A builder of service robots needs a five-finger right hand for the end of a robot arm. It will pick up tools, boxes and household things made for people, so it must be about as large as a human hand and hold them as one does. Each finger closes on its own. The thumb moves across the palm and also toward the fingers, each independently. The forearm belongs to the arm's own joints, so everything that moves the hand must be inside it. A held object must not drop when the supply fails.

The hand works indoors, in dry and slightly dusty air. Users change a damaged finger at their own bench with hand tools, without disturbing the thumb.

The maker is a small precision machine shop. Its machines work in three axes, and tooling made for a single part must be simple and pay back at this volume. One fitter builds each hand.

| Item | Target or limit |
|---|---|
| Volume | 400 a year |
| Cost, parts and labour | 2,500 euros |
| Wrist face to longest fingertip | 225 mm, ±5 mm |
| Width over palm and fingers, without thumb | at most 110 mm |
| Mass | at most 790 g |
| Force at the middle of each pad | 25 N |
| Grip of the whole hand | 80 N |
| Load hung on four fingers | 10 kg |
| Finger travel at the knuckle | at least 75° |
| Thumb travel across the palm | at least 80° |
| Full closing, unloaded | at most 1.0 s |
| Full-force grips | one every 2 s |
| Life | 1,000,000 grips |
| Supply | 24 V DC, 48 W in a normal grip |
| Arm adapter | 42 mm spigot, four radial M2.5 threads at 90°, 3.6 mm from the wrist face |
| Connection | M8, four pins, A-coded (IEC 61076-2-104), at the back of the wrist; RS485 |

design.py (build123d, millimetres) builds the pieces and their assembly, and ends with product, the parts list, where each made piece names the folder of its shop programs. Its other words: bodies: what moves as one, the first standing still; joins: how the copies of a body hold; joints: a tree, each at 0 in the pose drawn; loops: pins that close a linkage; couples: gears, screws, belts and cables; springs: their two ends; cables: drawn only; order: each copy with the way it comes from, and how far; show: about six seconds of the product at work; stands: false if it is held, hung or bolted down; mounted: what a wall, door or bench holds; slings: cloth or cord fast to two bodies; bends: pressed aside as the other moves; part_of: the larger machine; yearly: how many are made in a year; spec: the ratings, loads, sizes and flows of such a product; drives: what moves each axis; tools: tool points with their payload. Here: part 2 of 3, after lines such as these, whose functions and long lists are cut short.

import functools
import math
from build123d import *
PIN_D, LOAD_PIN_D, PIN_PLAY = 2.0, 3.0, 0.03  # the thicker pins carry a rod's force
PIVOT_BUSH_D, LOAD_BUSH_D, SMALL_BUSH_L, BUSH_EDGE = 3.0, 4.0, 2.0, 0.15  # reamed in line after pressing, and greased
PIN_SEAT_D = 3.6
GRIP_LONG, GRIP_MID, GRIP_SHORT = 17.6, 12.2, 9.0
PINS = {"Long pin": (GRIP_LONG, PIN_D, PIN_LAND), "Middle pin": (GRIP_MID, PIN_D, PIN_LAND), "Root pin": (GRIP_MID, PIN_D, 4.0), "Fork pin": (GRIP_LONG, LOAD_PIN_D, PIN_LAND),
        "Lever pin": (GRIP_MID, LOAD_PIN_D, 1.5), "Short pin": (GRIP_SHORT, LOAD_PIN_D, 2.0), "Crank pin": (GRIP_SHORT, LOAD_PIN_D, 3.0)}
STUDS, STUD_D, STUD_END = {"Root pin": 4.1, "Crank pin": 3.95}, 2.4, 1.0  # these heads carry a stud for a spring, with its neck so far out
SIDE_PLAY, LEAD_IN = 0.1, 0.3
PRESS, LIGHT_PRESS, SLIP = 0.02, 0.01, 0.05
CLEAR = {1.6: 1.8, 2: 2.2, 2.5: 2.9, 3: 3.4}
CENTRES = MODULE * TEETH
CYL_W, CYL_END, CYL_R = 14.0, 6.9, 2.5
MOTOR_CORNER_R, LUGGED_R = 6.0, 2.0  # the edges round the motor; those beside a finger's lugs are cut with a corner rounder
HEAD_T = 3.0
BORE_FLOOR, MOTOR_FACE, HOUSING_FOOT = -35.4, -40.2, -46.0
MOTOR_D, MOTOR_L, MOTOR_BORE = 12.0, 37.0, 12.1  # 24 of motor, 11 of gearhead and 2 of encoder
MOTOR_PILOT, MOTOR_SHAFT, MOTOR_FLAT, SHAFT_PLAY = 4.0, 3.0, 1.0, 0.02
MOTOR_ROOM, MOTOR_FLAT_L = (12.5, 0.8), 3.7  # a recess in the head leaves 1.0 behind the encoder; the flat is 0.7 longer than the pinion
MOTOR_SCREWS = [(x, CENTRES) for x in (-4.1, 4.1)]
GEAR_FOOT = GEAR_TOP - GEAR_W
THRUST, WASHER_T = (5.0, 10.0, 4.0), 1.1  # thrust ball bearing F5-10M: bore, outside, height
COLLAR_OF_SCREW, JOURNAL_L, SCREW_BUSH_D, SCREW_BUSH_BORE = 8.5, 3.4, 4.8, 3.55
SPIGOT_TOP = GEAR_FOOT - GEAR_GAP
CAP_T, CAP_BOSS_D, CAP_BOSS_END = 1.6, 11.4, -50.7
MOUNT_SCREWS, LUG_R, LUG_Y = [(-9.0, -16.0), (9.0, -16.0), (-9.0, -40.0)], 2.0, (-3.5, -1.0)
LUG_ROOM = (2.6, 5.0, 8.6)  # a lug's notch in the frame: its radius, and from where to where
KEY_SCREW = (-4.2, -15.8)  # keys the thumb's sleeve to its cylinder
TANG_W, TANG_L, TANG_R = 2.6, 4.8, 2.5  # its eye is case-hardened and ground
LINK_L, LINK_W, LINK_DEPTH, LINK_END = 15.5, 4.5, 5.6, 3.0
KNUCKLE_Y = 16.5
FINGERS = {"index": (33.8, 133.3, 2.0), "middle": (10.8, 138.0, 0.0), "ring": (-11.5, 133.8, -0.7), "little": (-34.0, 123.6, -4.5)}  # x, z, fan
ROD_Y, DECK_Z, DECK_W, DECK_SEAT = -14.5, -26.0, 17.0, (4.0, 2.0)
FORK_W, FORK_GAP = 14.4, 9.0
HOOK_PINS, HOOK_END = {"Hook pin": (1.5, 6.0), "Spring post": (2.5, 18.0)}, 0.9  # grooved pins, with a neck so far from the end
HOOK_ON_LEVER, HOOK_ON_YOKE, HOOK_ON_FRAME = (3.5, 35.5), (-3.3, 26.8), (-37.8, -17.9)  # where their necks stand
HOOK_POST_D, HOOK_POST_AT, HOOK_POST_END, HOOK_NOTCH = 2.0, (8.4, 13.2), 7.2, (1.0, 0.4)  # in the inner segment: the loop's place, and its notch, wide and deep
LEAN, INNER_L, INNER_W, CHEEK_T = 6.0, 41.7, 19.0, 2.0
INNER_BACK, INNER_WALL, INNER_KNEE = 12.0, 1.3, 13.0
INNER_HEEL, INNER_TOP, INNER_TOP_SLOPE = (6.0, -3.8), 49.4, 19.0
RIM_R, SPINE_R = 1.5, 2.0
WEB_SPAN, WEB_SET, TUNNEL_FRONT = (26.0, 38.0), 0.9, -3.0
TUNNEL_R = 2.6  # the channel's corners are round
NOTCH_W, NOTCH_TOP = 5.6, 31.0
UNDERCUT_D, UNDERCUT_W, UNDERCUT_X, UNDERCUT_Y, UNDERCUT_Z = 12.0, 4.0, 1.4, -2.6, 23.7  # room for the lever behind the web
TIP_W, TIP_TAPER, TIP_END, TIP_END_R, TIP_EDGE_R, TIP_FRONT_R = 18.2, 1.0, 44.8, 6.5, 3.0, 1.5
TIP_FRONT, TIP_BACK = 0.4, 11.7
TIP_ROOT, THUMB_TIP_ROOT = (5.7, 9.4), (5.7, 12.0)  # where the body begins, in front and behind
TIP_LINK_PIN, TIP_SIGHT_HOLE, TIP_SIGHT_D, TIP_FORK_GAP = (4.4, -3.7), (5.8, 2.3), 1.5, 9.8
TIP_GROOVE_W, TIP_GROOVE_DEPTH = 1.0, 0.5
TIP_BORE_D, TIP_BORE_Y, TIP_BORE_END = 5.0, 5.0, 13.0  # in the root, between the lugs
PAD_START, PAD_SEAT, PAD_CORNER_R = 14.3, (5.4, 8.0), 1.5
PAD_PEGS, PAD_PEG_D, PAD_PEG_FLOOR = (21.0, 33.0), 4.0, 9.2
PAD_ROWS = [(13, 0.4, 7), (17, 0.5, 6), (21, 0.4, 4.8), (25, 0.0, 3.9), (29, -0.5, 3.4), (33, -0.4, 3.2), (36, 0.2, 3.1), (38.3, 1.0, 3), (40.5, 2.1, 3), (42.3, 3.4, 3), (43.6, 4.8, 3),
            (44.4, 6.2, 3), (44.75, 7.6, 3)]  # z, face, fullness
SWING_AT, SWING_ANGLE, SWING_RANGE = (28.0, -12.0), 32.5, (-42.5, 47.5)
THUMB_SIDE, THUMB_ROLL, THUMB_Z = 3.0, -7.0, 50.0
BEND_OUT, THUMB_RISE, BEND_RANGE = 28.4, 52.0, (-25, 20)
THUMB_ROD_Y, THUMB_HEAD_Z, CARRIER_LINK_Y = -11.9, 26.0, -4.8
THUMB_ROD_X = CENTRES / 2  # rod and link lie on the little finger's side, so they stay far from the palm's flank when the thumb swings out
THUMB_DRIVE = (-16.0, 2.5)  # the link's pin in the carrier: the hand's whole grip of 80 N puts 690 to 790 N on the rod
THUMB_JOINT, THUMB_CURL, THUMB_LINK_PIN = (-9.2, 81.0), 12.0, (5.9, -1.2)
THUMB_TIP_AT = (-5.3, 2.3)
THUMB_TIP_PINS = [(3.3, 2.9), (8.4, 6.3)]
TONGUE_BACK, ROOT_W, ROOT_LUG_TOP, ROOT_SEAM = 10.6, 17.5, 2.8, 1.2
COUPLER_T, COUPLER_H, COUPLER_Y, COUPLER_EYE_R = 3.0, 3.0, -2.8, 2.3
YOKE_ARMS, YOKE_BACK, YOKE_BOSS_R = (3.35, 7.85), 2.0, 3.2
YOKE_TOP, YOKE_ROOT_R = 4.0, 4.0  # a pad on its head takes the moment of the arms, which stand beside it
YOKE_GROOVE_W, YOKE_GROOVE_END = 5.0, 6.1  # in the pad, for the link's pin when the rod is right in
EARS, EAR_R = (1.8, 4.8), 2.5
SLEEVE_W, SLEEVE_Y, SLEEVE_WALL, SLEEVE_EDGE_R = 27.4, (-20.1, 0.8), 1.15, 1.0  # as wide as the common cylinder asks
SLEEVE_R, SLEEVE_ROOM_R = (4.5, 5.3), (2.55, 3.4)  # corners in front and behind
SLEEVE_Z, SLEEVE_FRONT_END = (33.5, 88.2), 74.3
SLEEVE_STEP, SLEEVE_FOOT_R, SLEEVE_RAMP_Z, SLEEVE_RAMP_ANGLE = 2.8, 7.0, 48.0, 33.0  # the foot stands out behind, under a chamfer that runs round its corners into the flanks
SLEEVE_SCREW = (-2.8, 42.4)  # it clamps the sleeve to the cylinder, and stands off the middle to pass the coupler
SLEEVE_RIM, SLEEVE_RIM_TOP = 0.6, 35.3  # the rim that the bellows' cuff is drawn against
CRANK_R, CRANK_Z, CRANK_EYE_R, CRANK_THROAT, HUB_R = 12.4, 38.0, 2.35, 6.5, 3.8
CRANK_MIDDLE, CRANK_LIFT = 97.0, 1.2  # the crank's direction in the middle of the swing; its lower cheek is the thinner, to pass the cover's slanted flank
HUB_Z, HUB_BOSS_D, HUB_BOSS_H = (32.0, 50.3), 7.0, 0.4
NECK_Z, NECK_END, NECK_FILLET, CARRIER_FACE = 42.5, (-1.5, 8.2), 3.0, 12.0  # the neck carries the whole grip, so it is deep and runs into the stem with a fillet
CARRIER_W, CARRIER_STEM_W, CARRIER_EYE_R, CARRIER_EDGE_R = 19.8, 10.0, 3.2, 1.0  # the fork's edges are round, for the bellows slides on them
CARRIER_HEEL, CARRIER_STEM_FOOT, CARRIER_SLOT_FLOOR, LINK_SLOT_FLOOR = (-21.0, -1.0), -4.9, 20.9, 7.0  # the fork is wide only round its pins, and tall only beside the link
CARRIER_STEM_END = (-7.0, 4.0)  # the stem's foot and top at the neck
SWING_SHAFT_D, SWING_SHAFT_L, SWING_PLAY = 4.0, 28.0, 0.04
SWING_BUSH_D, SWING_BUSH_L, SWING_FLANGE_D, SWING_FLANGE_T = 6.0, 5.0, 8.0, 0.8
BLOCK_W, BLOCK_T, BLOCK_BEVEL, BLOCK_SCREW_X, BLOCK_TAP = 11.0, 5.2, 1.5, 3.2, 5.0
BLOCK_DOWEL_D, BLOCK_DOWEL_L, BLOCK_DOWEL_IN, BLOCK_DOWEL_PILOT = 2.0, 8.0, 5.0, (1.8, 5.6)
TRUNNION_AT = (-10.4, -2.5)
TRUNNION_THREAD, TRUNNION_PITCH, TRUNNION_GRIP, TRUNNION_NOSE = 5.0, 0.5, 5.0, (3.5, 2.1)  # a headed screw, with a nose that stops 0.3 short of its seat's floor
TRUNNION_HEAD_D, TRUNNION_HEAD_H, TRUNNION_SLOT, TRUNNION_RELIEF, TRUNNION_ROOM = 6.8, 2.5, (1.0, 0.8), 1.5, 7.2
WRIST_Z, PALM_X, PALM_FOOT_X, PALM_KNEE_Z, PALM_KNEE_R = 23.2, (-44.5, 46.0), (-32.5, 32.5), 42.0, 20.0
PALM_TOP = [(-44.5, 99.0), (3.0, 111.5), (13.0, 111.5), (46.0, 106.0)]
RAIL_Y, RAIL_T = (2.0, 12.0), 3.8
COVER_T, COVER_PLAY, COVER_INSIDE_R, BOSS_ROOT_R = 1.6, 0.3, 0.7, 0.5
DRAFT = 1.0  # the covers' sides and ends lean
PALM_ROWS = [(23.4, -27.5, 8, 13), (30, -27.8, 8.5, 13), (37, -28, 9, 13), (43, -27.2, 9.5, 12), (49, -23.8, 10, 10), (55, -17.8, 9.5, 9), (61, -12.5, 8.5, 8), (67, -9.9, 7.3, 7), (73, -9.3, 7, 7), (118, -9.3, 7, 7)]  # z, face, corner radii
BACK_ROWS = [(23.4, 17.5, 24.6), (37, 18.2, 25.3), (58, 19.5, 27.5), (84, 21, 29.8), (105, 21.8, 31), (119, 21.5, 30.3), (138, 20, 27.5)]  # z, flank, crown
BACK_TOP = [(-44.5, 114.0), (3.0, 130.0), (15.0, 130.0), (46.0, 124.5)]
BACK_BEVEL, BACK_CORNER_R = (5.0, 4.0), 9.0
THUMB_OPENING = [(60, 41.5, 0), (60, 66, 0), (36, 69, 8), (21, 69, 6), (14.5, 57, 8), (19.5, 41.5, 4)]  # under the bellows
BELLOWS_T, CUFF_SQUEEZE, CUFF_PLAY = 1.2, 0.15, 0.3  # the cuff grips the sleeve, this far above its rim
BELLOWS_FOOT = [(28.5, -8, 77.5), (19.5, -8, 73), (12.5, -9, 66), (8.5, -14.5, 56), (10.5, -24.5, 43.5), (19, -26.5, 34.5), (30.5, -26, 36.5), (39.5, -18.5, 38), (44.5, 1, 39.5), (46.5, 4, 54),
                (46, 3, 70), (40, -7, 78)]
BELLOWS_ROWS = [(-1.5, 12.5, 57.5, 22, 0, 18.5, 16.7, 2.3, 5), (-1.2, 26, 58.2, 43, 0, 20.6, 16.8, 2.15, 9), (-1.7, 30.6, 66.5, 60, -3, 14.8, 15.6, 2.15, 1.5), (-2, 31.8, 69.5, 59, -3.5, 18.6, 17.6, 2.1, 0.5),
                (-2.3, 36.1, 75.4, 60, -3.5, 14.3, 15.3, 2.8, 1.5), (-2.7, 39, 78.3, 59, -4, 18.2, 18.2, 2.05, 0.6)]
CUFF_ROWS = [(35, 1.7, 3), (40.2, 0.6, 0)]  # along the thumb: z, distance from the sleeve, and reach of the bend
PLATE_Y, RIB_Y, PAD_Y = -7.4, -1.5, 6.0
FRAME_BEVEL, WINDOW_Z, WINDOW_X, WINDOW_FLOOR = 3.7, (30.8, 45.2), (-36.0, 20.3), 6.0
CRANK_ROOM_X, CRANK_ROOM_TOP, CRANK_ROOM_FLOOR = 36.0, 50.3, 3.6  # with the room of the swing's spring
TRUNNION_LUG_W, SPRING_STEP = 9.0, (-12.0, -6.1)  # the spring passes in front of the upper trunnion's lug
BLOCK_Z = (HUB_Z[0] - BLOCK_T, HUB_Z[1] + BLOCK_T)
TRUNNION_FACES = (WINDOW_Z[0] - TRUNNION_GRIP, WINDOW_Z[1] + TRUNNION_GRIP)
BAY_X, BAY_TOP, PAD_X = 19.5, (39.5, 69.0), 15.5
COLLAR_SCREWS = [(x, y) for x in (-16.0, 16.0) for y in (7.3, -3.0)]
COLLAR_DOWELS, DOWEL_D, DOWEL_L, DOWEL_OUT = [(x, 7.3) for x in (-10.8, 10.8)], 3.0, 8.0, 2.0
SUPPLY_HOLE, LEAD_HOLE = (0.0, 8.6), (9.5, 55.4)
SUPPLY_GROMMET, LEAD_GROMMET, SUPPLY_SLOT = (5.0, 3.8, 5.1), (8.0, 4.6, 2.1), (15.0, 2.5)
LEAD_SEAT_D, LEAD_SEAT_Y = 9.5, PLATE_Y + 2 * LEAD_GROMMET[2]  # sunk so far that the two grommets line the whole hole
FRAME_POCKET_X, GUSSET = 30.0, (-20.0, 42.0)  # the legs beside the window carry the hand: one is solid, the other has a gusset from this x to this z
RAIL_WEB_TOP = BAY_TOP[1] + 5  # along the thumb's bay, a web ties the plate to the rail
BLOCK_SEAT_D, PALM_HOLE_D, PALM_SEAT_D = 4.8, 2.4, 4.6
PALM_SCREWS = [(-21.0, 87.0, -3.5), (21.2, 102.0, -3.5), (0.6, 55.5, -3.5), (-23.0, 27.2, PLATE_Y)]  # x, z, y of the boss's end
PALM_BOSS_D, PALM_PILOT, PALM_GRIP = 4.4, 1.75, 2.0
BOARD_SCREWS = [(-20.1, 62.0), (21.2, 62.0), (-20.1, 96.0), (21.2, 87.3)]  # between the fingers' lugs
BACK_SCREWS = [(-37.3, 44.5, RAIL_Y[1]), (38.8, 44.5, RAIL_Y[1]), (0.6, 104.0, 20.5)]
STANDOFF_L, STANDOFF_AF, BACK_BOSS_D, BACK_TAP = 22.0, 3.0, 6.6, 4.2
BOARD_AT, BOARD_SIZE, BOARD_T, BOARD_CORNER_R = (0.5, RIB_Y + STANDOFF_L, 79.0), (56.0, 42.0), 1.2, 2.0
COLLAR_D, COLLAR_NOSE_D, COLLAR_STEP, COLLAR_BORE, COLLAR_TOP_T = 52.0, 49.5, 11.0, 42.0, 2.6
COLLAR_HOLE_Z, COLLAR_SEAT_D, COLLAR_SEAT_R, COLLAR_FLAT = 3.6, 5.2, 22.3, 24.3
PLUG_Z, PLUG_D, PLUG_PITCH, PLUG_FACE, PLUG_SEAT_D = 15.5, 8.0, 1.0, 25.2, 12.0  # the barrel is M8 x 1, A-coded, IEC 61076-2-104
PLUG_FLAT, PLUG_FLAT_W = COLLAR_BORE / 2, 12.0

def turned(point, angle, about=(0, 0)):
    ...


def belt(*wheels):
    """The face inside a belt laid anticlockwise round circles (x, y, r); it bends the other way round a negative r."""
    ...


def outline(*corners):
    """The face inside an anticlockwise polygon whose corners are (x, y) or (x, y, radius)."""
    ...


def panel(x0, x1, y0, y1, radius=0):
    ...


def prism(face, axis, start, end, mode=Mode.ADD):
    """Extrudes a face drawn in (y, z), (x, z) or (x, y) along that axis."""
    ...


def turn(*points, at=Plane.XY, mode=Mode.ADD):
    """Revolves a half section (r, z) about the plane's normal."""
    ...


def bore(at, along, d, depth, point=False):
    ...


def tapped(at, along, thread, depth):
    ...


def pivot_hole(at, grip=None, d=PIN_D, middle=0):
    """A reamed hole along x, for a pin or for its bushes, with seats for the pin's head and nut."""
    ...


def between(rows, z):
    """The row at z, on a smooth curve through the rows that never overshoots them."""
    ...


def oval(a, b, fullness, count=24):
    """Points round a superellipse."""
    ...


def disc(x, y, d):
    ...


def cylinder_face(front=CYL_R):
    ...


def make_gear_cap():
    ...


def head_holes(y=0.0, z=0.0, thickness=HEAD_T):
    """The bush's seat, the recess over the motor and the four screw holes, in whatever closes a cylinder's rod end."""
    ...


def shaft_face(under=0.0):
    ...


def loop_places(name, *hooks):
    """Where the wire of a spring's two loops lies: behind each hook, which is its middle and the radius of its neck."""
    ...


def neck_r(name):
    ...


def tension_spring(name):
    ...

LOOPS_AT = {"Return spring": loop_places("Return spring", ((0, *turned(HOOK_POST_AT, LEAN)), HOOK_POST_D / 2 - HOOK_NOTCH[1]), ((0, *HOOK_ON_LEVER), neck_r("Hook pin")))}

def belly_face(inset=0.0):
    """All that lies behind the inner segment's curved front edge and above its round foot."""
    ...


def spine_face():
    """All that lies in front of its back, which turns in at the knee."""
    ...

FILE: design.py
def make_inner_segment():
    half, inside, floor = INNER_W / 2, INNER_W / 2 - CHEEK_T, INNER_BACK - INNER_WALL
    with BuildPart() as belly:
        prism(belly_face(), "x", -half, half)
        fillet([e for e in belly.edges() if abs(e.center().X) > half - 0.01 and e.bounding_box().min.Y < 5 and e.center().Z < 50], RIM_R)
    with BuildPart() as spine:
        prism(spine_face(), "x", -half, half)
        fillet([e for e in spine.edges() if abs(e.center().X) > half - 0.01 and e.center().Y > 0], SPINE_R)
    with BuildPart() as segment:
        add(belly.part)
        add(spine.part, mode=Mode.INTERSECT)
        prism(Pos(INNER_BACK, INNER_TOP) * Rot(0, 0, INNER_TOP_SLOPE) * panel(-30, 10, 0, 30), "x", -INNER_W, INNER_W, Mode.SUBTRACT)
        # the channel: a tunnel under the web, open toward the palm below and above it, and right through below the knee
        prism(panel(-inside, inside, TUNNEL_FRONT, floor, TUNNEL_R), "z", WEB_SPAN[0] - 1, 60, Mode.SUBTRACT)
        opening = outline((-inside, -10), (inside, -10), (inside, WEB_SPAN[0], 2.1), (NOTCH_W / 2, WEB_SPAN[0], 2), (NOTCH_W / 2, NOTCH_TOP, 2.2), (-NOTCH_W / 2, NOTCH_TOP, 2.2),
                          (-NOTCH_W / 2, WEB_SPAN[0], 2), (-inside, WEB_SPAN[0], 2.1))
        prism(opening, "y", -15, floor, Mode.SUBTRACT)
        prism(panel(-inside, inside, WEB_SPAN[1], 60, 2.1), "y", -15, TUNNEL_FRONT + TUNNEL_R, Mode.SUBTRACT)
        prism(panel(-inside, inside, -20, INNER_KNEE - 1, 2.6), "y", 0, 15, Mode.SUBTRACT)
        prism(panel(-15, 0, 20, 42) - belly_face(WEB_SET), "x", -inside, inside, Mode.SUBTRACT)
        prism(belt((-UNDERCUT_X, UNDERCUT_Z, UNDERCUT_D / 2), (UNDERCUT_X, UNDERCUT_Z, UNDERCUT_D / 2)), "y", UNDERCUT_Y - UNDERCUT_W, UNDERCUT_Y, Mode.SUBTRACT)
        # the post of the return spring, with a notch for its loop
        y, z = HOOK_POST_AT
        prism(disc(0, z, HOOK_POST_D), "y", HOOK_POST_END, floor)
        prism(panel(y - HOOK_NOTCH[0] / 2, y + HOOK_NOTCH[0] / 2, z - HOOK_POST_D, z - HOOK_POST_D / 2 + HOOK_NOTCH[1]), "x", -HOOK_POST_D, HOOK_POST_D, Mode.SUBTRACT)
        pivot_hole((0, 0), GRIP_LONG)
        pivot_hole((0, INNER_L), GRIP_LONG)
    return segment.part


def pad_floor(z):
    return PAD_SEAT[0] + (PAD_SEAT[1] - PAD_SEAT[0]) * (z - PAD_START) / (TIP_END - PAD_START)


def pad_room():
    """The step in a tip that the pad lies in, seen from the side."""
    return outline((-5, PAD_START), (PAD_SEAT[0], PAD_START, PAD_CORNER_R), (pad_floor(TIP_END + 5), TIP_END + 5), (-5, TIP_END + 5))


def tip_side(z):
    return TIP_W / 2 - z * math.tan(math.radians(TIP_TAPER))


def tip_plan():
    return outline((-TIP_W / 2, 0), (TIP_W / 2, 0), (tip_side(TIP_END), TIP_END, TIP_END_R), (-tip_side(TIP_END), TIP_END, TIP_END_R))


def tip_body(root):
    with BuildPart() as body:
        prism(tip_plan(), "y", TIP_FRONT, TIP_BACK)
        for y, radius in ((TIP_BACK, TIP_EDGE_R), (TIP_FRONT, TIP_FRONT_R)):
            fillet([e for e in body.edges() if e.center().Z > 1 and abs(e.center().Y - y) < 0.01], radius)
        prism(pad_room(), "x", -TIP_W, TIP_W, Mode.SUBTRACT)
        prism(outline((TIP_FRONT, -11), (TIP_BACK, -11), (TIP_BACK, root[1]), (TIP_FRONT, root[0])), "x", -TIP_W, TIP_W, Mode.SUBTRACT)
        for z in PAD_PEGS:
            bore((0, PAD_PEG_FLOOR, z), (0, -1, 0), PAD_PEG_D, 5)
    return body.part


def tip_groove():
    prism(panel(-TIP_GROOVE_W / 2, TIP_GROOVE_W / 2, 0, PAD_START + 1), "y", 0, TIP_FRONT + TIP_GROOVE_DEPTH, Mode.SUBTRACT)


def make_fingertip():
    with BuildPart() as tip:
        prism(belt((0, 0, 2.3), (*TIP_LINK_PIN, 2.5), (6.2, 2.3, 2.2), (8.4, 9, 0), (TIP_FRONT, 7, 0), (TIP_FRONT, TIP_ROOT[0], 0)), "x", -FORK_W / 2, FORK_W / 2)
        prism(panel(-TIP_FORK_GAP / 2, TIP_FORK_GAP / 2, -10, TIP_ROOT[0], 1.6), "y", -5, 15, Mode.SUBTRACT)
        add(tip_body(TIP_ROOT))
        tip_groove()
        bore((0, TIP_BORE_Y, 0), (0, 0, 1), TIP_BORE_D, TIP_BORE_END)
        pivot_hole((0, 0), d=PIVOT_BUSH_D)
        pivot_hole(TIP_LINK_PIN, GRIP_MID)
        bore((-10, *TIP_SIGHT_HOLE), (1, 0, 0), TIP_SIGHT_D, 20)
    return tip.part


@functools.cache
def pad_skin():
    sections = []
    for z, face, fullness in PAD_ROWS:
        past = max(z - TIP_END + TIP_END_R, 0)
        half = tip_side(z - past) - TIP_END_R + math.sqrt(TIP_END_R ** 2 - past ** 2)
        floor = pad_floor(z) + 0.3
        points = [Vector(x, floor + y, z) for x, y in oval(half, floor - face, fullness, 40)]
        sections.append(Wire([Edge.make_spline(points, periodic=True, parameters=list(range(len(points) + 1)))]))
    return Solid.make_loft(sections)


def make_pad():
    with BuildPart() as pad:
        add(pad_skin())
        prism(pad_room(), "x", -TIP_W, TIP_W, Mode.INTERSECT)
        for z in PAD_PEGS:
            prism(disc(0, z, PAD_PEG_D - 0.1), "y", 4, PAD_PEG_FLOOR - 0.2)
    return pad.part


# ======== Thumb
THUMB_TILT = 90 - THUMB_RISE
BEND_AT = (-BEND_OUT, 0)
CARRIER_DRIVE = turned((-THUMB_DRIVE[0], THUMB_DRIVE[1]), THUMB_TILT, BEND_AT)
CARRIER_LINK = turned((-CARRIER_LINK_Y, 0), THUMB_TILT, BEND_AT)
COUPLER_END = turned(THUMB_LINK_PIN, THUMB_CURL, THUMB_JOINT)
CRANK_ANGLE = CRANK_MIDDLE - sum(SWING_RANGE) / 2 - SWING_ANGLE
CRANK_PIN = turned((CRANK_R, 0), CRANK_ANGLE)
CRANK_FACES = [CRANK_Z + CRANK_LIFT + side * (GRIP_SHORT - SIDE_PLAY) / 2 for side in (-1, 1)]
ROLLED = Pos(THUMB_SIDE, 0, THUMB_Z) * Rot(0, THUMB_ROLL, 0)
TOWER_X = (GRIP_SHORT - GRIP_LONG) / 2  # the middle of the fork's tall part
TOWER_FACE = 2 * TOWER_X + CARRIER_W / 2
CARRIER_PINS = [(0, BEND_AT, "Fork pin"), (0, CARRIER_LINK, "Long pin"), (TOWER_X, CARRIER_DRIVE, "Short pin")]
SWING_PIN = turned(CRANK_PIN, SWING_ANGLE, SWING_AT)
THUMB_SPRING_X, SWING_SPRING_Z = -GRIP_MID / 2 - STUDS["Root pin"], CRANK_Z + CRANK_LIFT + GRIP_SHORT / 2 + STUDS["Crank pin"]
LOOPS_AT["Thumb spring"] = loop_places("Thumb spring", ((THUMB_SPRING_X, *HOOK_ON_YOKE), neck_r("Hook pin")), ((THUMB_SPRING_X, *COUPLER_END), neck_r("Root pin")))
LOOPS_AT["Swing spring"] = loop_places("Swing spring", ((*HOOK_ON_FRAME, SWING_SPRING_Z), neck_r("Spring post")), ((*SWING_PIN, SWING_SPRING_Z), neck_r("Crank pin")))
YOKE_HOOK = (THUMB_ROD_Y - HOOK_ON_YOKE[0], THUMB_HEAD_Z - HOOK_ON_YOKE[1])


def make_thumb_spring():
    return tension_spring("Thumb spring")


def make_swing_spring():
    return tension_spring("Swing spring")


def fork_face(tall):
    """The side of the carrier's fork, with or without the eye of the link's pin."""
    crest = (*CARRIER_DRIVE, CARRIER_EYE_R) if tall else (CARRIER_HEEL[0], CARRIER_LINK[1], CARRIER_EYE_R)
    return belt((*BEND_AT, CARRIER_EYE_R), (*CARRIER_HEEL, CARRIER_EYE_R), crest, *[(*CARRIER_LINK, CARRIER_EYE_R)] * (not tall))

def make_carrier():
    """About the swing axis, with the thumb toward -y."""
    gap, half, foot, top = LINK_W / 2 + SIDE_PLAY, CARRIER_W / 2, CARRIER_STEM_FOOT, HUB_Z[1] - HUB_BOSS_H
    with BuildPart() as fork:
        prism(fork_face(tall=True), "x", -half, TOWER_FACE)
        prism(fork_face(tall=False), "x", 0, half)
        fillet([e for e in fork.edges() if abs(e.center().X) > half - 0.01], CARRIER_EDGE_R)
        stem = outline((CARRIER_HEEL[0] - 2, CARRIER_HEEL[1] - 1), (CARRIER_HEEL[0] + 3, foot), *((-CARRIER_FACE, z) for z in CARRIER_STEM_END), (CARRIER_DRIVE[0], LINK_SLOT_FLOOR), (CARRIER_HEEL[0], CARRIER_LINK[1] + 2))
        prism(stem, "x", -CARRIER_STEM_W / 2, CARRIER_STEM_W / 2)
        for x, reach in ((-THUMB_ROD_X, gap), (0, COUPLER_T / 2 + SIDE_PLAY), (THUMB_ROD_X, gap)):
            prism(panel(x - reach, x + reach, -40, -CARRIER_SLOT_FLOOR), "z", -20, 20, Mode.SUBTRACT)
        prism(panel(-THUMB_ROD_X - gap, gap - THUMB_ROD_X, LINK_SLOT_FLOOR, 25, 2.05), "y", -40, 0, Mode.SUBTRACT)
        for x, at, pin in CARRIER_PINS:
            pivot_hole(at, *PINS[pin][:2], x)
    neck = belt((0, 0, HUB_R), (-0.7, -2, HUB_R), *((x, -CARRIER_FACE, 0) for x in NECK_END))
    crank = belt((*turned((4.7, 0), CRANK_ANGLE - 39), 3.0), (*CRANK_PIN, CRANK_EYE_R))  # bent, to clear the rod when that is right out
    with BuildPart() as carrier:
        prism(disc(0, 0, 2 * HUB_R), "z", CRANK_FACES[0], NECK_Z)
        prism(neck, "z", NECK_Z, top + NECK_FILLET)
        prism(outline((-CARRIER_FACE, top, NECK_FILLET), (10, top), (10, top + 10), (-CARRIER_FACE, top + 10)), "x", -10, 10, Mode.SUBTRACT)
        prism(disc(0, 0, HUB_BOSS_D), "z", *HUB_Z)
        prism(crank, "z", *CRANK_FACES)
        prism(Rot(0, 0, CRANK_ANGLE) * panel(CRANK_THROAT, 15, -10, 10), "z", CRANK_Z - (TANG_W + SIDE_PLAY) / 2, CRANK_Z + (TANG_W + SIDE_PLAY) / 2, Mode.SUBTRACT)
        add(ROLLED * fork.part)
        bore((0, 0, HUB_Z[0]), (0, 0, 1), SWING_SHAFT_D - PRESS, 20)
        bore((*CRANK_PIN, HUB_Z[0]), (0, 0, 1), LOAD_PIN_D, 12)
    return carrier.part


def block_face(foot):
    return belt((0, 0, BLOCK_W / 2), (BLOCK_W / 2, foot, 0), (-BLOCK_W / 2, foot, 0))


def make_bearing_block():
    """z = 0 is the face toward the carrier."""
    foot = RAIL_Y[0] - SWING_AT[1]
    with BuildPart() as block:
        prism(block_face(foot), "z", -BLOCK_T, 0)
        chamfer([e for e in block.edges().group_by(Axis.Z)[0] if e.center().Y < foot - 1], BLOCK_BEVEL)
        Hole(SWING_BUSH_D / 2)
        bore((0, 0, 0), (0, 0, -1), SWING_FLANGE_D + 0.2, SWING_FLANGE_T + SWING_PLAY)
        for x in (-BLOCK_SCREW_X, BLOCK_SCREW_X):
            tapped((x, foot, -BLOCK_T / 2), (0, -1, 0), 2.5, BLOCK_TAP)
        bore((0, foot, -BLOCK_T / 2), (0, -1, 0), BLOCK_DOWEL_D, BLOCK_DOWEL_IN)
        bore((0, foot, -BLOCK_T / 2), (0, -1, 0), *BLOCK_DOWEL_PILOT, point=True)
    return block.part


def make_swing_bush():
    """z = 0 is the face of its flange, on which the carrier's hub runs."""
    inside, fit, flange, length = (SWING_SHAFT_D + SWING_PLAY) / 2, (SWING_BUSH_D + PRESS) / 2, SWING_FLANGE_D / 2, SWING_BUSH_L
    with BuildPart() as bush:
        turn((inside + LEAD_IN, 0), (flange, 0), (flange, -SWING_FLANGE_T), (fit, -SWING_FLANGE_T), (fit, LEAD_IN - length), (fit - LEAD_IN, -length), (inside, -length), (inside, -LEAD_IN))
    return bush.part


def make_yoke():
    """In the cylinder's frame: the thumb's back is -x, its bend axis runs along y. The pad lacks the head's front corner at the motor, where the bellows needs room."""
    axis, back, toe, groove = (THUMB_ROD_Y, THUMB_HEAD_Z), THUMB_ROD_Y - YOKE_BACK, THUMB_ROD_Y + YOKE_BOSS_R + YOKE_ROOT_R, YOKE_GROOVE_W / 2
    x, y = CYL_W / 2 - CYL_R, CYL_END - CYL_R
    pad = belt((-x, -y, CYL_R), (x, -y, CYL_R), (x, y, CYL_R), (MOTOR_CORNER_R - CYL_W / 2, CENTRES + CYL_END - MOTOR_CORNER_R, MOTOR_CORNER_R))
    with BuildPart() as yoke:
        prism(cylinder_face(), "z", -HEAD_T, 0)
        prism(pad, "z", 0, YOKE_TOP)
        arm = belt((toe + 0.5, YOKE_TOP, 0), (toe, YOKE_TOP + YOKE_ROOT_R, -YOKE_ROOT_R), (*axis, YOKE_BOSS_R), (back, -HEAD_T, 0), (toe + 0.5, -HEAD_T, 0))
        for side in (-1, 1):
            prism(arm, "y", *(CENTRES / 2 + side * v for v in YOKE_ARMS))
        bore((axis[0], -10, axis[1]), (0, 1, 0), LOAD_BUSH_D, 30)
        bore((YOKE_HOOK[0], CENTRES / 2, YOKE_HOOK[1]), (0, 1, 0), HOOK_PINS["Hook pin"][0], 10)
        prism(belt((0, groove + SIDE_PLAY, groove), (0, 2 * YOKE_TOP, groove)), "y", -CYL_END, YOKE_GROOVE_END, Mode.SUBTRACT)
        bore((0, CENTRES, -HEAD_T), (0, 0, 1), LEAD_GROMMET[0], HEAD_T + YOKE_TOP)
        head_holes(thickness=HEAD_T + YOKE_TOP)
    return yoke.part


EAR_AT = (THUMB_ROD_Y - THUMB_JOINT[0], THUMB_HEAD_Z - THUMB_JOINT[1])


def make_thumb_cap():
    flange = HOUSING_FOOT - CAP_T
    with BuildPart() as ears:
        for side in (-1, 1):
            prism(belt((*EAR_AT, EAR_R), (3.0, flange, 0), (EAR_AT[0] - EAR_R, flange, 0)), "y", *(CENTRES / 2 + side * v for v in EARS))
        prism(panel(-EAR_R, EAR_R, CENTRES / 2 - EARS[0], CENTRES / 2 + EARS[0]), "z", CAP_BOSS_END, flange)
        bore((0, 0, SPIGOT_TOP), (0, 0, -1), THRUST[1] + 0.5, SPIGOT_TOP - CAP_BOSS_END)
    with BuildPart() as cap:
        add(make_gear_cap())
        add(ears.part)
        bore((EAR_AT[0], -10, EAR_AT[1]), (0, 1, 0), PIVOT_BUSH_D, 30)
        bore((0, 0, CAP_BOSS_END), (0, 0, -1), SCREW_BUSH_D, 0.8)  # where the tools for the bush's seat run out
    return cap.part


def coupler_face():
    low, high = COUPLER_Y - COUPLER_H / 2, COUPLER_Y + COUPLER_H / 2
    y, z = COUPLER_END
    return belt((CARRIER_LINK_Y, 0, COUPLER_EYE_R), (high - 1.4, 8, 1.4), (high + 3, z - 4.5, -3), (y, z, COUPLER_EYE_R), (low - 3, z - 5, -3), (low - 12, 12, -12))


def make_coupler():
    with BuildPart() as link:
        prism(coupler_face(), "z", 0, COUPLER_T)
        with Locations((CARRIER_LINK_Y, 0), COUPLER_END):
            Hole(PIVOT_BUSH_D / 2)
    return link.part


def in_root(point):
    return THUMB_TIP_AT[0] + point[0], THUMB_TIP_AT[1] + point[1]


def make_thumb_root():
    front, back = in_root((TIP_FRONT, THUMB_TIP_ROOT[0] - 0.3)), in_root((TIP_BACK + 0.2, THUMB_TIP_ROOT[1] - ROOT_SEAM))
    gap = TIP_FORK_GAP / 2
    with BuildPart() as root:
        prism(outline((-ROOT_W / 2, front[0]), (ROOT_W / 2, front[0]), (ROOT_W / 2, back[0], TIP_EDGE_R), (-ROOT_W / 2, back[0], TIP_EDGE_R)), "z", 0, 20)
        prism(outline((front[0], ROOT_LUG_TOP), (back[0] - 3.5, ROOT_LUG_TOP), (back[0], 5.4), back, front), "x", -ROOT_W, ROOT_W, Mode.INTERSECT)
        prism(belt((0, 0, 2.6), (*THUMB_LINK_PIN, 2.4), (back[0] - 2, 5, 0), (-3.6, 4, 0)), "x", -FORK_W / 2, FORK_W / 2)
        prism(panel(-gap, gap, -10, 20), "y", -10, EAR_R + 0.8, Mode.SUBTRACT)
        prism(panel(-gap, gap, 4.6, 20, 1.6), "y", -10, in_root((TONGUE_BACK + 0.1, 0))[0], Mode.SUBTRACT)
        prism(panel(-COUPLER_T / 2 - SIDE_PLAY, COUPLER_T / 2 + SIDE_PLAY, -10, 2.6, 1.55), "y", -10, 10, Mode.SUBTRACT)
        pivot_hole((0, 0), GRIP_MID)
        pivot_hole(THUMB_LINK_PIN)
        bore(((SIDE_PLAY - GRIP_MID) / 2, *THUMB_LINK_PIN), (-1, 0, 0), PIN_SEAT_D, 3)
        for at in THUMB_TIP_PINS:
            pivot_hole(in_root(at))
    return root.part


def make_thumb_tip():
    half = TIP_FORK_GAP / 2 - 0.05
    with BuildPart() as tip:
        prism(belt((*THUMB_TIP_PINS[0], 2.2), (*THUMB_TIP_PINS[1], 2.2), (TONGUE_BACK, 12.5, 0), (TIP_FRONT, 7, 0), (TIP_FRONT, THUMB_TIP_ROOT[0], 0)), "x", -half, half)
        add(tip_body(THUMB_TIP_ROOT))
        tip_groove()
        for at in THUMB_TIP_PINS:
            pivot_hole(at)
    return tip.part


def sleeve_section(grow=0.0, foot=False):
    """Across the sleeve or its foot, grown all round."""
    half, front, back = SLEEVE_W / 2 + grow, SLEEVE_Y[0] - grow, SLEEVE_Y[1] + SLEEVE_STEP * foot + grow
    ahead, behind = SLEEVE_R[0] + grow, (SLEEVE_FOOT_R if foot else SLEEVE_R[1]) + grow
    return outline((-half, front, ahead), (half, front, ahead), (half, back, behind), (-half, back, behind))


def sleeve_room():
    half, front, back = SLEEVE_W / 2 - SLEEVE_WALL, SLEEVE_Y[0] + SLEEVE_WALL, SLEEVE_Y[1] - SLEEVE_WALL
    return outline((-half, front, SLEEVE_ROOM_R[0]), (half, front, SLEEVE_ROOM_R[0]), (half, back, SLEEVE_ROOM_R[1]), (-half, back, SLEEVE_ROOM_R[1]))


def ramp_z(y):
    return SLEEVE_RAMP_Z + (SLEEVE_Y[1] - y) * math.tan(math.radians(SLEEVE_RAMP_ANGLE))


SLEEVE_KEY = (THUMB_ROD_Y - KEY_SCREW[0], THUMB_HEAD_Z - KEY_SCREW[1])
SLEEVE_MOUTH = [(SLEEVE_Y[0], SLEEVE_FRONT_END), (SLEEVE_Y[1] - SLEEVE_WALL, SLEEVE_Z[1])]


def make_thumb_sleeve():
    """Both flanks have the key screw's hole, so that the one sleeve serves right and left hands."""
    with BuildPart() as foot:
        prism(sleeve_section(foot=True), "z", SLEEVE_Z[0], ramp_z(SLEEVE_Y[0]))
        prism(outline((-10, ramp_z(-10)), (10, ramp_z(10)), (10, 70), (-10, 70)), "x", -SLEEVE_W, SLEEVE_W, Mode.SUBTRACT)
    with BuildPart() as sleeve:
        prism(sleeve_section(), "z", *SLEEVE_Z)
        fillet(sleeve.edges().group_by(Axis.Z)[-1], SLEEVE_EDGE_R)
        add(foot.part)
        prism(sleeve_section(SLEEVE_RIM, foot=True), "z", SLEEVE_Z[0], SLEEVE_RIM_TOP)
        prism(sleeve_room(), "z", *SLEEVE_Z, Mode.SUBTRACT)
        prism(outline(*SLEEVE_MOUTH, (SLEEVE_Y[0], SLEEVE_Z[1])), "x", -SLEEVE_W, SLEEVE_W, Mode.SUBTRACT)
        bore((SLEEVE_SCREW[0], SLEEVE_Y[1] + SLEEVE_STEP, SLEEVE_SCREW[1]), (0, -1, 0), 2, 5)
        bore((-SLEEVE_W / 2, *SLEEVE_KEY), (1, 0, 0), 2 + SLIP, SLEEVE_W)
    return sleeve.part


# ======== Palm
def palm_face(inset=0.0):
    """The palm's outline, seen from the front; inset draws its sides in."""
    leans = [math.atan2(abs(x - foot), PALM_KNEE_Z - WRIST_Z) for x, foot in zip(PALM_X, PALM_FOOT_X)]
    left, right, drop = PALM_X[0] + inset, PALM_X[1] - inset, inset / 2
    knees = [PALM_KNEE_Z + inset * math.tan(lean / 2) for lean in leans]
    return outline((PALM_FOOT_X[0] + inset / math.cos(leans[0]), WRIST_Z), (PALM_FOOT_X[1] - inset / math.cos(leans[1]), WRIST_Z), (right, knees[1], PALM_KNEE_R - inset), (right, PALM_TOP[3][1] - drop),
                   *((x, z - drop, 20) for x, z in PALM_TOP[2:0:-1]), (left, PALM_TOP[0][1] - drop), (left, knees[0], PALM_KNEE_R - inset))


def palm_sides(z, inset=0.0):
    """x of the palm's two sides at a height; below the wrist they run on."""
    sides = []
    for x, foot in zip(PALM_X, PALM_FOOT_X):
        lean = math.atan2(abs(x - foot), PALM_KNEE_Z - WRIST_Z)
        below, radius = max(PALM_KNEE_Z + PALM_KNEE_R * math.tan(lean / 2) - z, 0), PALM_KNEE_R - inset
        on_arc = min(below, radius * math.sin(lean))
        sides.append(x - math.copysign(PALM_KNEE_R - math.sqrt(radius ** 2 - on_arc ** 2) + (below - on_arc) * math.tan(lean), x))
    return sides


def finger_place(name):
    x, z, fan = FINGERS[name]
    return Pos(x, KNUCKLE_Y, z) * Rot(0, fan, 0)


def on_frame(name, x, z):
    """Where a point of a finger's cylinder lies on the frame, as (x, z)."""
    return turned((x, z + DECK_Z), -FINGERS[name][2], FINGERS[name][:2])


MOUNTS = [on_frame(name, *at) for name in FINGERS for at in MOUNT_SCREWS]
POST_HOLE = (HOOK_PINS["Spring post"][0], HOOK_ON_FRAME[1] + HOOK_PINS["Spring post"][1] - HOOK_END - PLATE_Y)
BLOCK_DOWELS = [(SWING_AT[0], z) for z in (BLOCK_Z[0] + BLOCK_T / 2, BLOCK_Z[1] - BLOCK_T / 2)]
BLOCK_SCREWS = [(middle + x, z) for middle, z in BLOCK_DOWELS for x in (-BLOCK_SCREW_X, BLOCK_SCREW_X)]
STANDOFFS = BOARD_SCREWS + [BACK_SCREWS[2][:2]]
CHANNEL_FLOOR = KNUCKLE_Y + ROD_Y - CYL_END - SIDE_PLAY
TRUNNION_LUG = (TRUNNION_AT[0] - TRUNNION_LUG_W / 2, TRUNNION_AT[0] + TRUNNION_LUG_W / 2)


def channel(name):
    """The room of a finger's cylinder, wider at its deck."""
    half, wing, end = CYL_W / 2 + 0.05, DECK_W / 2 + 0.2, CAP_BOSS_END - 0.3
    side = [(half, end, 2.1), (half, -HEAD_T - 4, 0), (wing, -HEAD_T - 1.5, 2.1), (wing, 15, 0)]
    return outline(*[(*on_frame(name, x, z), r) for x, z, r in side + [(-x, z, r) for x, z, r in side[::-1]]])


def trunnion_pocket():
    half = TRUNNION_ROOM / 2 + 1.8
    return panel(TRUNNION_AT[0] - half, TRUNNION_AT[0] + half, TRUNNION_FACES[1], TRUNNION_FACES[1] + 12, 2.05)


def supply_keyhole():
    (x, y), (length, width) = SUPPLY_HOLE, SUPPLY_SLOT
    return (disc(x, y, SUPPLY_GROMMET[0]) + belt(*((x + side * (length - width) / 2, y, width / 2) for side in (-1, 1)))).face()


def make_frame():
    inset = COVER_T + COVER_PLAY
    left, right = PALM_X[0] + RAIL_T, PALM_X[1] - RAIL_T
    bay = SWING_AT[0] - BLOCK_W / 2 - 0.1
    with BuildPart() as frame:
        prism(palm_face(), "y", *RAIL_Y)
        prism(palm_face(inset), "y", PLATE_Y, RAIL_Y[0])
        for x, side in ((PALM_X[0] + inset, 1), (PALM_X[1] - inset, -1)):
            prism(Face(Wire.make_polygon([(x - side, PLATE_Y - 1), (x + side * (FRAME_BEVEL + 1), PLATE_Y - 1), (x - side, PLATE_Y + FRAME_BEVEL + 1)])), "z", WRIST_Z, 120, Mode.SUBTRACT)
        # from the front: the swing cylinder's window, and the bay of the thumb's carrier with the room of its crank
        prism(panel(*WINDOW_X, *WINDOW_Z, 2.1) & panel(-60, 0, 0, 60), "y", PLATE_Y, WINDOW_FLOOR, Mode.SUBTRACT)
        prism(panel(-60, 0, *WINDOW_Z), "y", PLATE_Y, RAIL_Y[0], Mode.SUBTRACT)
        prism(outline((bay - 1.5, BLOCK_Z[0] - 0.1, 2.1), (60, BLOCK_Z[0] - 0.1), (60, BAY_TOP[1]), (*BAY_TOP, 2.1), (BAY_TOP[0], BLOCK_Z[1] + 0.1), (BAY_X, BLOCK_Z[1] + 0.1, 2.1),
                      (BAY_X, WINDOW_Z[1]), (0, WINDOW_Z[1]), (0, WINDOW_Z[0]), (bay - 1.5, WINDOW_Z[0])), "y", PLATE_Y, RAIL_Y[0], Mode.SUBTRACT)
        prism(panel(TRUNNION_LUG[1], CRANK_ROOM_X, HUB_Z[0], CRANK_ROOM_TOP, 2.1), "y", PLATE_Y, CRANK_ROOM_FLOOR, Mode.SUBTRACT)
        prism(panel(SPRING_STEP[0], 0, HUB_Z[0], CRANK_ROOM_TOP, 2.1), "y", PLATE_Y, SPRING_STEP[1], Mode.SUBTRACT)
        bore((HOOK_ON_FRAME[0], PLATE_Y, SWING_SPRING_Z), (0, 1, 0), *POST_HOLE, point=True)
        # from the back: the room of the finger cylinders, with a channel for each
        pocket = outline((GUSSET[0], WINDOW_Z[0], 3.1), (WINDOW_X[1], WINDOW_Z[0], 3.1), (WINDOW_X[1], 65), (-FRAME_POCKET_X, 65), (-FRAME_POCKET_X, GUSSET[1], 3.1))
        prism(pocket, "y", PAD_Y, RAIL_Y[1], Mode.SUBTRACT)
        prism(panel(-FRAME_POCKET_X, WINDOW_X[1], *WINDOW_Z, 3.1), "y", PLATE_Y, PAD_Y, Mode.SUBTRACT)
        lug, low, web = TRUNNION_LUG, WINDOW_Z[1] - 1, FINGERS["index"][0]
        room = outline((-35.6, WINDOW_Z[1] + 1.5, 2.1), (-FRAME_POCKET_X, WINDOW_Z[1] + 1.5, 1), (-FRAME_POCKET_X, low), (lug[0], low), (lug[0], TRUNNION_FACES[1], 1), (lug[1], TRUNNION_FACES[1], 1), (lug[1], low),
                       (PAD_X, low), (PAD_X, BLOCK_Z[1] + 1.7, 1), (web, BLOCK_Z[1] + 1.7), (web, RAIL_WEB_TOP), (right, RAIL_WEB_TOP, 3.1), (right, 130),
                       (left, 130), (left, 55, 3.1), (-35.6, 55, 1))
        prism(room, "y", RIB_Y, RAIL_Y[1], Mode.SUBTRACT)
        for name in FINGERS:
            prism(channel(name), "y", CHANNEL_FLOOR, RAIL_Y[1], Mode.SUBTRACT)
        # the threads of the trunnions, and room for their heads; the upper one's driver comes down the ring finger's channel
        x, y = TRUNNION_AT
        prism(trunnion_pocket(), "y", y - TRUNNION_ROOM / 2, RIB_Y, Mode.SUBTRACT)
        bore((x, y, WRIST_Z), (0, 0, 1), TRUNNION_ROOM, TRUNNION_FACES[0] - WRIST_Z)
        bore((x, y, WRIST_Z), (0, 0, 1), TRUNNION_THREAD, TRUNNION_FACES[1] - WRIST_Z)
        prism(disc(*LEAD_HOLE, LEAD_GROMMET[0]), "y", PLATE_Y, RIB_Y, Mode.SUBTRACT)
        prism(disc(*LEAD_HOLE, LEAD_SEAT_D), "y", LEAD_SEAT_Y, RIB_Y, Mode.SUBTRACT)
        for name in FINGERS:
            for x, z in MOUNT_SCREWS:
                prism(belt(*((*on_frame(name, math.copysign(at, x), z), LUG_ROOM[0]) for at in LUG_ROOM[1:])), "y", RIB_Y, RAIL_Y[1], Mode.SUBTRACT)
        for x, z in MOUNTS + STANDOFFS:
            bore((x, RIB_Y, z), (0, -1, 0), 2, 6)
        for x, z, y in BACK_SCREWS[:2]:
            tapped((x, y, z), (0, -1, 0), 2, BACK_TAP)
        for x, z in BLOCK_SCREWS:
            bore((x, RAIL_Y[0], z), (0, 1, 0), CLEAR[2.5], 12)
            bore((x, PAD_Y, z), (0, 1, 0), BLOCK_SEAT_D, 12)
        for x, z in BLOCK_DOWELS:
            bore((x, RAIL_Y[0], z), (0, 1, 0), BLOCK_DOWEL_D + SLIP, BLOCK_DOWEL_L - BLOCK_DOWEL_IN + 0.3)
        for x, z, y in PALM_SCREWS:
            bore((x, y, z), (0, 1, 0), PALM_HOLE_D, 20)
            bore((x, y + PALM_GRIP, z), (0, 1, 0), PALM_SEAT_D, 20)
            bore((x, y, z), (0, -1, 0), PALM_BOSS_D + 0.4, 5)
        for x, y in COLLAR_SCREWS:
            bore((x, y, WRIST_Z), (0, 0, 1), 3, 10)
        for x, y in COLLAR_DOWELS:
            bore((x, y, WRIST_Z), (0, 0, 1), DOWEL_D - PRESS, WINDOW_Z[0] - WRIST_Z)
        prism(supply_keyhole(), "z", WRIST_Z, WINDOW_Z[0], Mode.SUBTRACT)
    return frame.part


def make_collar():
    inside, floor = COLLAR_BORE / 2, WRIST_Z - COLLAR_TOP_T
    with BuildPart() as collar:
        turn((0, floor), (inside, floor), (inside, 0.5), (inside + 0.5, 0), (COLLAR_NOSE_D / 2 - 0.3, 0), (COLLAR_NOSE_D / 2, 0.3), (COLLAR_NOSE_D / 2, COLLAR_STEP), (COLLAR_D / 2, COLLAR_STEP), (COLLAR_D / 2, WRIST_Z), (0, WRIST_Z))
        prism(panel(-10, 10, -30, -COLLAR_FLAT), "z", 0, COLLAR_STEP, Mode.SUBTRACT)
        for angle in range(0, 360, 90):
            way = (*turned((1, 0), angle), 0)
            bore((0, 0, COLLAR_HOLE_Z), way, CLEAR[2.5], 30)
            bore((*turned((COLLAR_SEAT_R, 0), angle), COLLAR_HOLE_Z), way, COLLAR_SEAT_D, 5)
        prism(panel(-PLUG_FLAT_W / 2 - 3, PLUG_FLAT_W / 2 + 3, 0, PLUG_FLAT, 3.05), "z", 0, floor, Mode.SUBTRACT)
        bore((0, 0, PLUG_Z), (0, 1, 0), PLUG_D + 0.1, 30)
        bore((0, PLUG_FACE, PLUG_Z), (0, 1, 0), PLUG_SEAT_D, 2)
        prism(supply_keyhole(), "z", floor, WRIST_Z, Mode.SUBTRACT)
        for places, d in ((COLLAR_SCREWS, CLEAR[3]), (COLLAR_DOWELS, DOWEL_D + SLIP)):
            for x, y in places:
                bore((x, y, floor), (0, 0, 1), d, COLLAR_TOP_T)
    return collar.part


def above(top, parting, way, drop=0.0):
    """What lies over a cover's top edge, which leans away from the parting for draft."""
    (x0, z0), (x3, z3) = top[0], top[3]
    line = [(x0 - 20, z0 - 20 * (top[1][1] - z0) / (top[1][0] - x0)), (*top[1], 20), (*top[2], 20), (x3 + 20, z3 + 20 * (z3 - top[2][1]) / (x3 - top[2][0])), (x3 + 20, 170), (x0 - 20, 170)]
    return Solid.extrude(Plane.XZ.offset(-parting + 5 * way) * Pos(0, 0.25 - drop) * outline(*line), Vector(0, 50 * way, -2.5))


def below(height, parting, way):
    """What lies under a cover's floor, which leans likewise."""
    return Solid.extrude(Plane.XZ.offset(-parting + 5 * way) * panel(-70, 70, 0, height - 5 * math.tan(math.radians(DRAFT))), Vector(0, 50 * way, 50 * math.tan(math.radians(DRAFT))))

@functools.cache
def palm_skin(wall=0.0):
    """The palm cover's body, or the room in it, which runs past the parting."""
    sections, rim = [], RAIL_Y[0] + bool(wall)
    for z in range(20, 120, 3):
        face, *radii = between(PALM_ROWS, z)
        slope = between(PALM_ROWS, z + 0.5)[0] - between(PALM_ROWS, z - 0.5)[0]
        face += wall * math.hypot(1, slope)
        (left, right), lean = palm_sides(z, wall), math.tan(math.radians(DRAFT)) * 1.3
        section = outline((left, rim), (left + lean * (rim - face), face, radii[0] - wall), (right - lean * (rim - face), face, radii[1] - wall), (right, rim))
        sections.append(Pos(0, 0, z) * section.outer_wire())
    floor = below(WRIST_Z + 0.1 + wall, RAIL_Y[0], -1) & Solid.make_box(140, 50, 50, Plane((-70, PLATE_Y - COVER_PLAY - 50, 0)))
    return Solid.make_loft(sections).cut(below(WRIST_Z + 0.1, RAIL_Y[0], -1).fuse(floor))


def palm_cuts():
    opening = lambda y, grow: Plane.XZ.offset(-y) * offset(outline(*THUMB_OPENING), grow, kind=Kind.INTERSECTION, mode=Mode.PRIVATE).face().outer_wire()
    return [above(PALM_TOP, RAIL_Y[0], -1), Solid.make_loft([opening(5, 0.01), opening(-35, 1.0)], ruled=True)]


def palm_bosses():
    """Each screw boss, and its pilot hole."""
    bosses, holes = [], []
    for x, z, y in PALM_SCREWS:
        length, at = y - between(PALM_ROWS, z)[0] + 3, Plane((x, y, z), z_dir=(0, -1, 0))
        bosses.append(Solid.make_cone(PALM_BOSS_D / 2, PALM_BOSS_D / 2 + length * 0.012, length, at))
        holes.append(Solid.make_cone(PALM_PILOT / 2 + 0.03, PALM_PILOT / 2 - 0.05, max(length - 6.5, 5), at))
    return bosses, holes


def palm_room():
    bosses, holes = palm_bosses()
    with BuildPart() as room:
        add(palm_skin(COVER_T))
        fillet([e for e in room.edges() if e.bounding_box().max.Z < WRIST_Z + 2 * COVER_T and e.center().Y < PLATE_Y - 2 * COVER_PLAY], COVER_INSIDE_R)
        add(bosses[:3], mode=Mode.SUBTRACT)
        fillet(room.edges(Select.NEW), BOSS_ROOT_R)
        add(bosses[3], mode=Mode.SUBTRACT)  # this one leans on the floor
        add(holes)
    return room.part


def make_palm_cover():
    with BuildPart() as cover:
        add(palm_skin())
        add(palm_room(), mode=Mode.SUBTRACT)
        add(palm_cuts(), mode=Mode.SUBTRACT)
    return cover.part


@functools.cache
def back_skin(wall=0.0):
    sections, rim = [], RAIL_Y[1] - bool(wall)
    for z in range(20, 140, 3):
        flank, crown = between(BACK_ROWS, z)
        (left, right), lean = palm_sides(z, wall), math.tan(math.radians(DRAFT)) * 1.3 * (flank - rim)
        flank, shoulder, run = flank - 0.5 * wall, flank + BACK_BEVEL[1] - wall, BACK_BEVEL[0] - 0.6 * wall
        points = [(left + run, shoulder, z), (left + lean, flank, z), (left, rim, z), (right, rim, z), (right - lean, flank, z), (right - run, shoulder, z)]
        sections.append(Wire([*(Edge.make_line(a, b) for a, b in zip(points, points[1:])), Edge.make_three_point_arc(points[-1], ((left + right) / 2, crown - wall, z), points[0])]))
    return Solid.make_loft(sections).cut(below(WRIST_Z + 0.1 + wall, RAIL_Y[1], 1))


def back_corners():
    """What rounds off the top of each flank."""
    cuts = []
    for (x, z), way in ((BACK_TOP[0], 1), (BACK_TOP[3], -1)):
        y = RAIL_Y[1] - 0.2
        face = belt((y - 3, z - 16, 0), (y, z - 16, 0), (y + BACK_CORNER_R, z - BACK_CORNER_R, -BACK_CORNER_R), (y + 11, z + 0.5, 0), (y + 11, z + 5, 0), (y - 3, z + 5, 0))
        cuts.append(Solid.extrude(Plane.YZ.offset(x - way) * face, Vector(way * 4, 0, 0)))
    return cuts


def back_bosses():
    """Each screw boss, and the well and hole through it."""
    bosses, wells = [], []
    for x, z, y in BACK_SCREWS:
        at = Plane((x, y, z), z_dir=(0, 1, 0))
        bosses.append(Solid.make_cone(BACK_BOSS_D / 2, BACK_BOSS_D / 2 + 0.3, 20, at))
        wells.append(Solid.make_cone(2.1, 2.4, 20, at.offset(COVER_T)).fuse(Solid.make_cylinder(CLEAR[2] / 2, 2, at)))
    return bosses, wells


def back_room():
    with BuildPart() as room:
        add(back_skin(COVER_T))
        fillet([e for e in room.edges() if e.center().Y > RAIL_Y[1] and e.center().Z < WRIST_Z + 2 * COVER_T], COVER_INSIDE_R)
        add(back_bosses()[0], mode=Mode.SUBTRACT)
        fillet(room.edges(Select.NEW), BOSS_ROOT_R)
    return room.part


def make_back_cover():
    with BuildPart() as cover:
        add(back_skin())
        add(back_room(), mode=Mode.SUBTRACT)
        add([above(BACK_TOP, RAIL_Y[1], 1), *back_corners(), *back_bosses()[1]], mode=Mode.SUBTRACT)
    return cover.part


SWING = Pos(*SWING_AT, 0) * Rot(0, 0, SWING_ANGLE)
BELLOWS_AT = SWING * Pos(THUMB_SIDE, 0, 0)
THUMB = SWING * ROLLED * Pos(0, *BEND_AT) * Rot(THUMB_TILT, 0, 0) * Rot(0, 0, 180)
THUMB_END = THUMB * Pos(0, *THUMB_JOINT) * Rot(THUMB_CURL, 0, 0)


def bellows_rings():
    """The middle of its wall, from inside the palm to the cuff's end: each ring's points, and the reach of the bend there."""
    known, foot = [Vector(at) for at in BELLOWS_FOOT], []
    for a, b, c, d in zip(known[-1:] + known, known, known[1:] + known, known[2:] + known):
        foot += [b, ((b + c) * 9 - a - d) / 16]
    rings = [([(BELLOWS_AT.inverse() * Pos(p.X, y or p.Y, p.Z)).position for p in foot], reach) for y, reach in ((RAIL_Y[1], 0), (None, 1.5))]
    for x, out, z, rise, roll, height, width, fullness, reach in BELLOWS_ROWS:
        plane = Plane(Pos(x, -out, z) * Rot(0, roll, 0) * Rot(90 - rise, 0, 90))
        rings.append(([plane.from_local_coords(at) for at in oval(height, width, fullness, len(foot))], reach))
    ridge = rings[-1][0]
    for z, grow, reach in CUFF_ROWS:
        band = BELLOWS_AT.inverse() * THUMB * Pos(0, 0, z) * sleeve_section(grow, foot=True).outer_wire()
        rings.append(([band.closest_points(p)[0] for p in ridge], reach))
    return rings


def closed_spline(points):
    return Wire([Edge.make_spline(points, periodic=True, parameters=list(range(len(points) + 1)))])


@functools.cache
def bellows_skin(side=1):
    """The bellows' body, or with side -1 the room in it, which runs past both ends. Its wall is straight from bend to bend."""
    (middles, reaches), rings, bends = zip(*bellows_rings()), [], []
    for row, points in enumerate(middles):
        if 0 < row < len(middles) - 1:
            ways, past = [((p - a).normalized(), (b - p).normalized()) for a, p, b in zip(*middles[row - 1:row + 2])], Vector()
        else:
            axis = Plane(BELLOWS_AT.inverse() * (THUMB if row else Rot(90, 0, 0))).z_dir
            ways, past = [(axis, axis)] * len(points), axis * (0.3 if row else -0.3) * (side < 0)
        rings.append([p + past + (points[(k + 1) % len(points)] - points[k - 1]).cross(a + b).normalized() * side * BELLOWS_T / (a + b).length for k, (p, (a, b)) in enumerate(zip(points, ways))])
    for before, here, after, reach in zip(rings, rings[1:], rings[2:], reaches[1:]):
        legs = [[(q - p).normalized() * min(reach, 0.45 * (q - p).length) for p, q in zip(here, other)] for other in (before, after)]
        bends.append([closed_spline([p + a * (1 - t) ** 2 + b * t * t for p, a, b in zip(here, *legs)]) for t in (0, 0.25, 0.5, 0.75, 1)])
    ends = [closed_spline(rings[0]), closed_spline(rings[-1])]
    straights = zip([ends[0], *(bend[-1] for bend in bends)], [*(bend[0] for bend in bends), ends[1]])
    return Solid(Shell([*(Shell.make_loft(sections).face() for sections in (*bends, *straights)), *(Face(end) for end in ends)]))


def bellows_seat():
    """The palm cover and the frame's rail, where the bellows lies on them."""
    behind = Solid.make_box(140, 40, 120, Plane((-60, RAIL_Y[0], 0)))
    return [BELLOWS_AT.inverse() * solid for solid in (palm_skin().cut(palm_cuts()[1]), behind)]


def bellows_room():
    """Its inside, from the flange that lies round the cover's opening to a cuff that is a little smaller than the sleeve."""
    in_thumb, shoulder = BELLOWS_AT.inverse() * THUMB, SLEEVE_RIM_TOP + CUFF_PLAY
    on_rail = Solid.make_box(10, 5, BAY_TOP[1] - 0.5, Plane((PALM_X[1] - RAIL_T, RAIL_Y[0] - BELLOWS_T, 0)))
    with BuildPart() as room:
        add(bellows_skin(-1))
        for flange in (palm_skin(-BELLOWS_T).cut(palm_cuts()[1]), on_rail):
            add(BELLOWS_AT.inverse() * flange, mode=Mode.SUBTRACT)
        add(in_thumb * Solid.make_box(60, 60, 20, Plane((-30, -40, shoulder))), mode=Mode.SUBTRACT)
        add(in_thumb * Solid.extrude(Pos(0, 0, shoulder - 1) * sleeve_section(-CUFF_SQUEEZE, foot=True), Vector(0, 0, CUFF_ROWS[-1][0] - shoulder + 1.3)))
    return room.part


def make_bellows():
    with BuildPart() as bellows:
        add(bellows_skin())
        add(bellows_room(), mode=Mode.SUBTRACT)
        for solid in bellows_seat():
            add(solid, mode=Mode.SUBTRACT)
    return bellows.part


BOARD = Plane(BOARD_AT, x_dir=(-1, 0, 0), z_dir=(0, 1, 0)).location
BOARD_HOLES = [(BOARD_AT[0] - x, z - BOARD_AT[2]) for x, z in BOARD_SCREWS]


def make_board():
    with BuildPart() as board:
        with BuildSketch():
            RectangleRounded(*BOARD_SIZE, BOARD_CORNER_R)
            with Locations(*BOARD_HOLES):
                Circle(CLEAR[2] / 2, mode=Mode.SUBTRACT)
        extrude(amount=BOARD_T)
    return board.part


# ======== Bought parts
def make_gearmotor():
    """z = 0 is its face; the body lies above."""
    with BuildPart() as motor:
        turn((MOTOR_SHAFT / 2 + 0.02, -1), (MOTOR_PILOT / 2 - 0.02, -1), (MOTOR_PILOT / 2 - 0.02, 0), (MOTOR_D / 2, 0), (MOTOR_D / 2, MOTOR_L), (0, MOTOR_L), (0, 4.1), (MOTOR_SHAFT / 2 + 0.02, 4.1))
        for x, _ in MOTOR_SCREWS:
            bore((x, 0, 0), (0, 0, 1), 1.6, 3.2)
    return motor.part


def make_motor_shaft():
    end = GEAR_FOOT - MOTOR_FACE
    with BuildPart() as shaft:
        prism(disc(0, 0, MOTOR_SHAFT), "z", end + MOTOR_FLAT_L, 4)
        prism(shaft_face(SHAFT_PLAY), "z", end, end + MOTOR_FLAT_L)
    return shaft.part


def ring(inside, outside, width):
    with BuildPart() as part:
        prism(disc(0, 0, outside), "z", 0, width)
        Hole(inside / 2)
    return part.part


def thrust_bearing(inside, outside, height):
    """The shaft washer, which stands on z = 0, and the balls in their cage with the housing washer."""
    with BuildPart() as rest:
        turn((inside / 2 + 0.1, WASHER_T), (outside / 2 - 0.2, WASHER_T), (outside / 2 - 0.2, height - WASHER_T), (outside / 2, height - WASHER_T), (outside / 2, height), (inside / 2 + 0.1, height))
    return ring(inside + 0.02, outside - 0.2, WASHER_T), rest.part
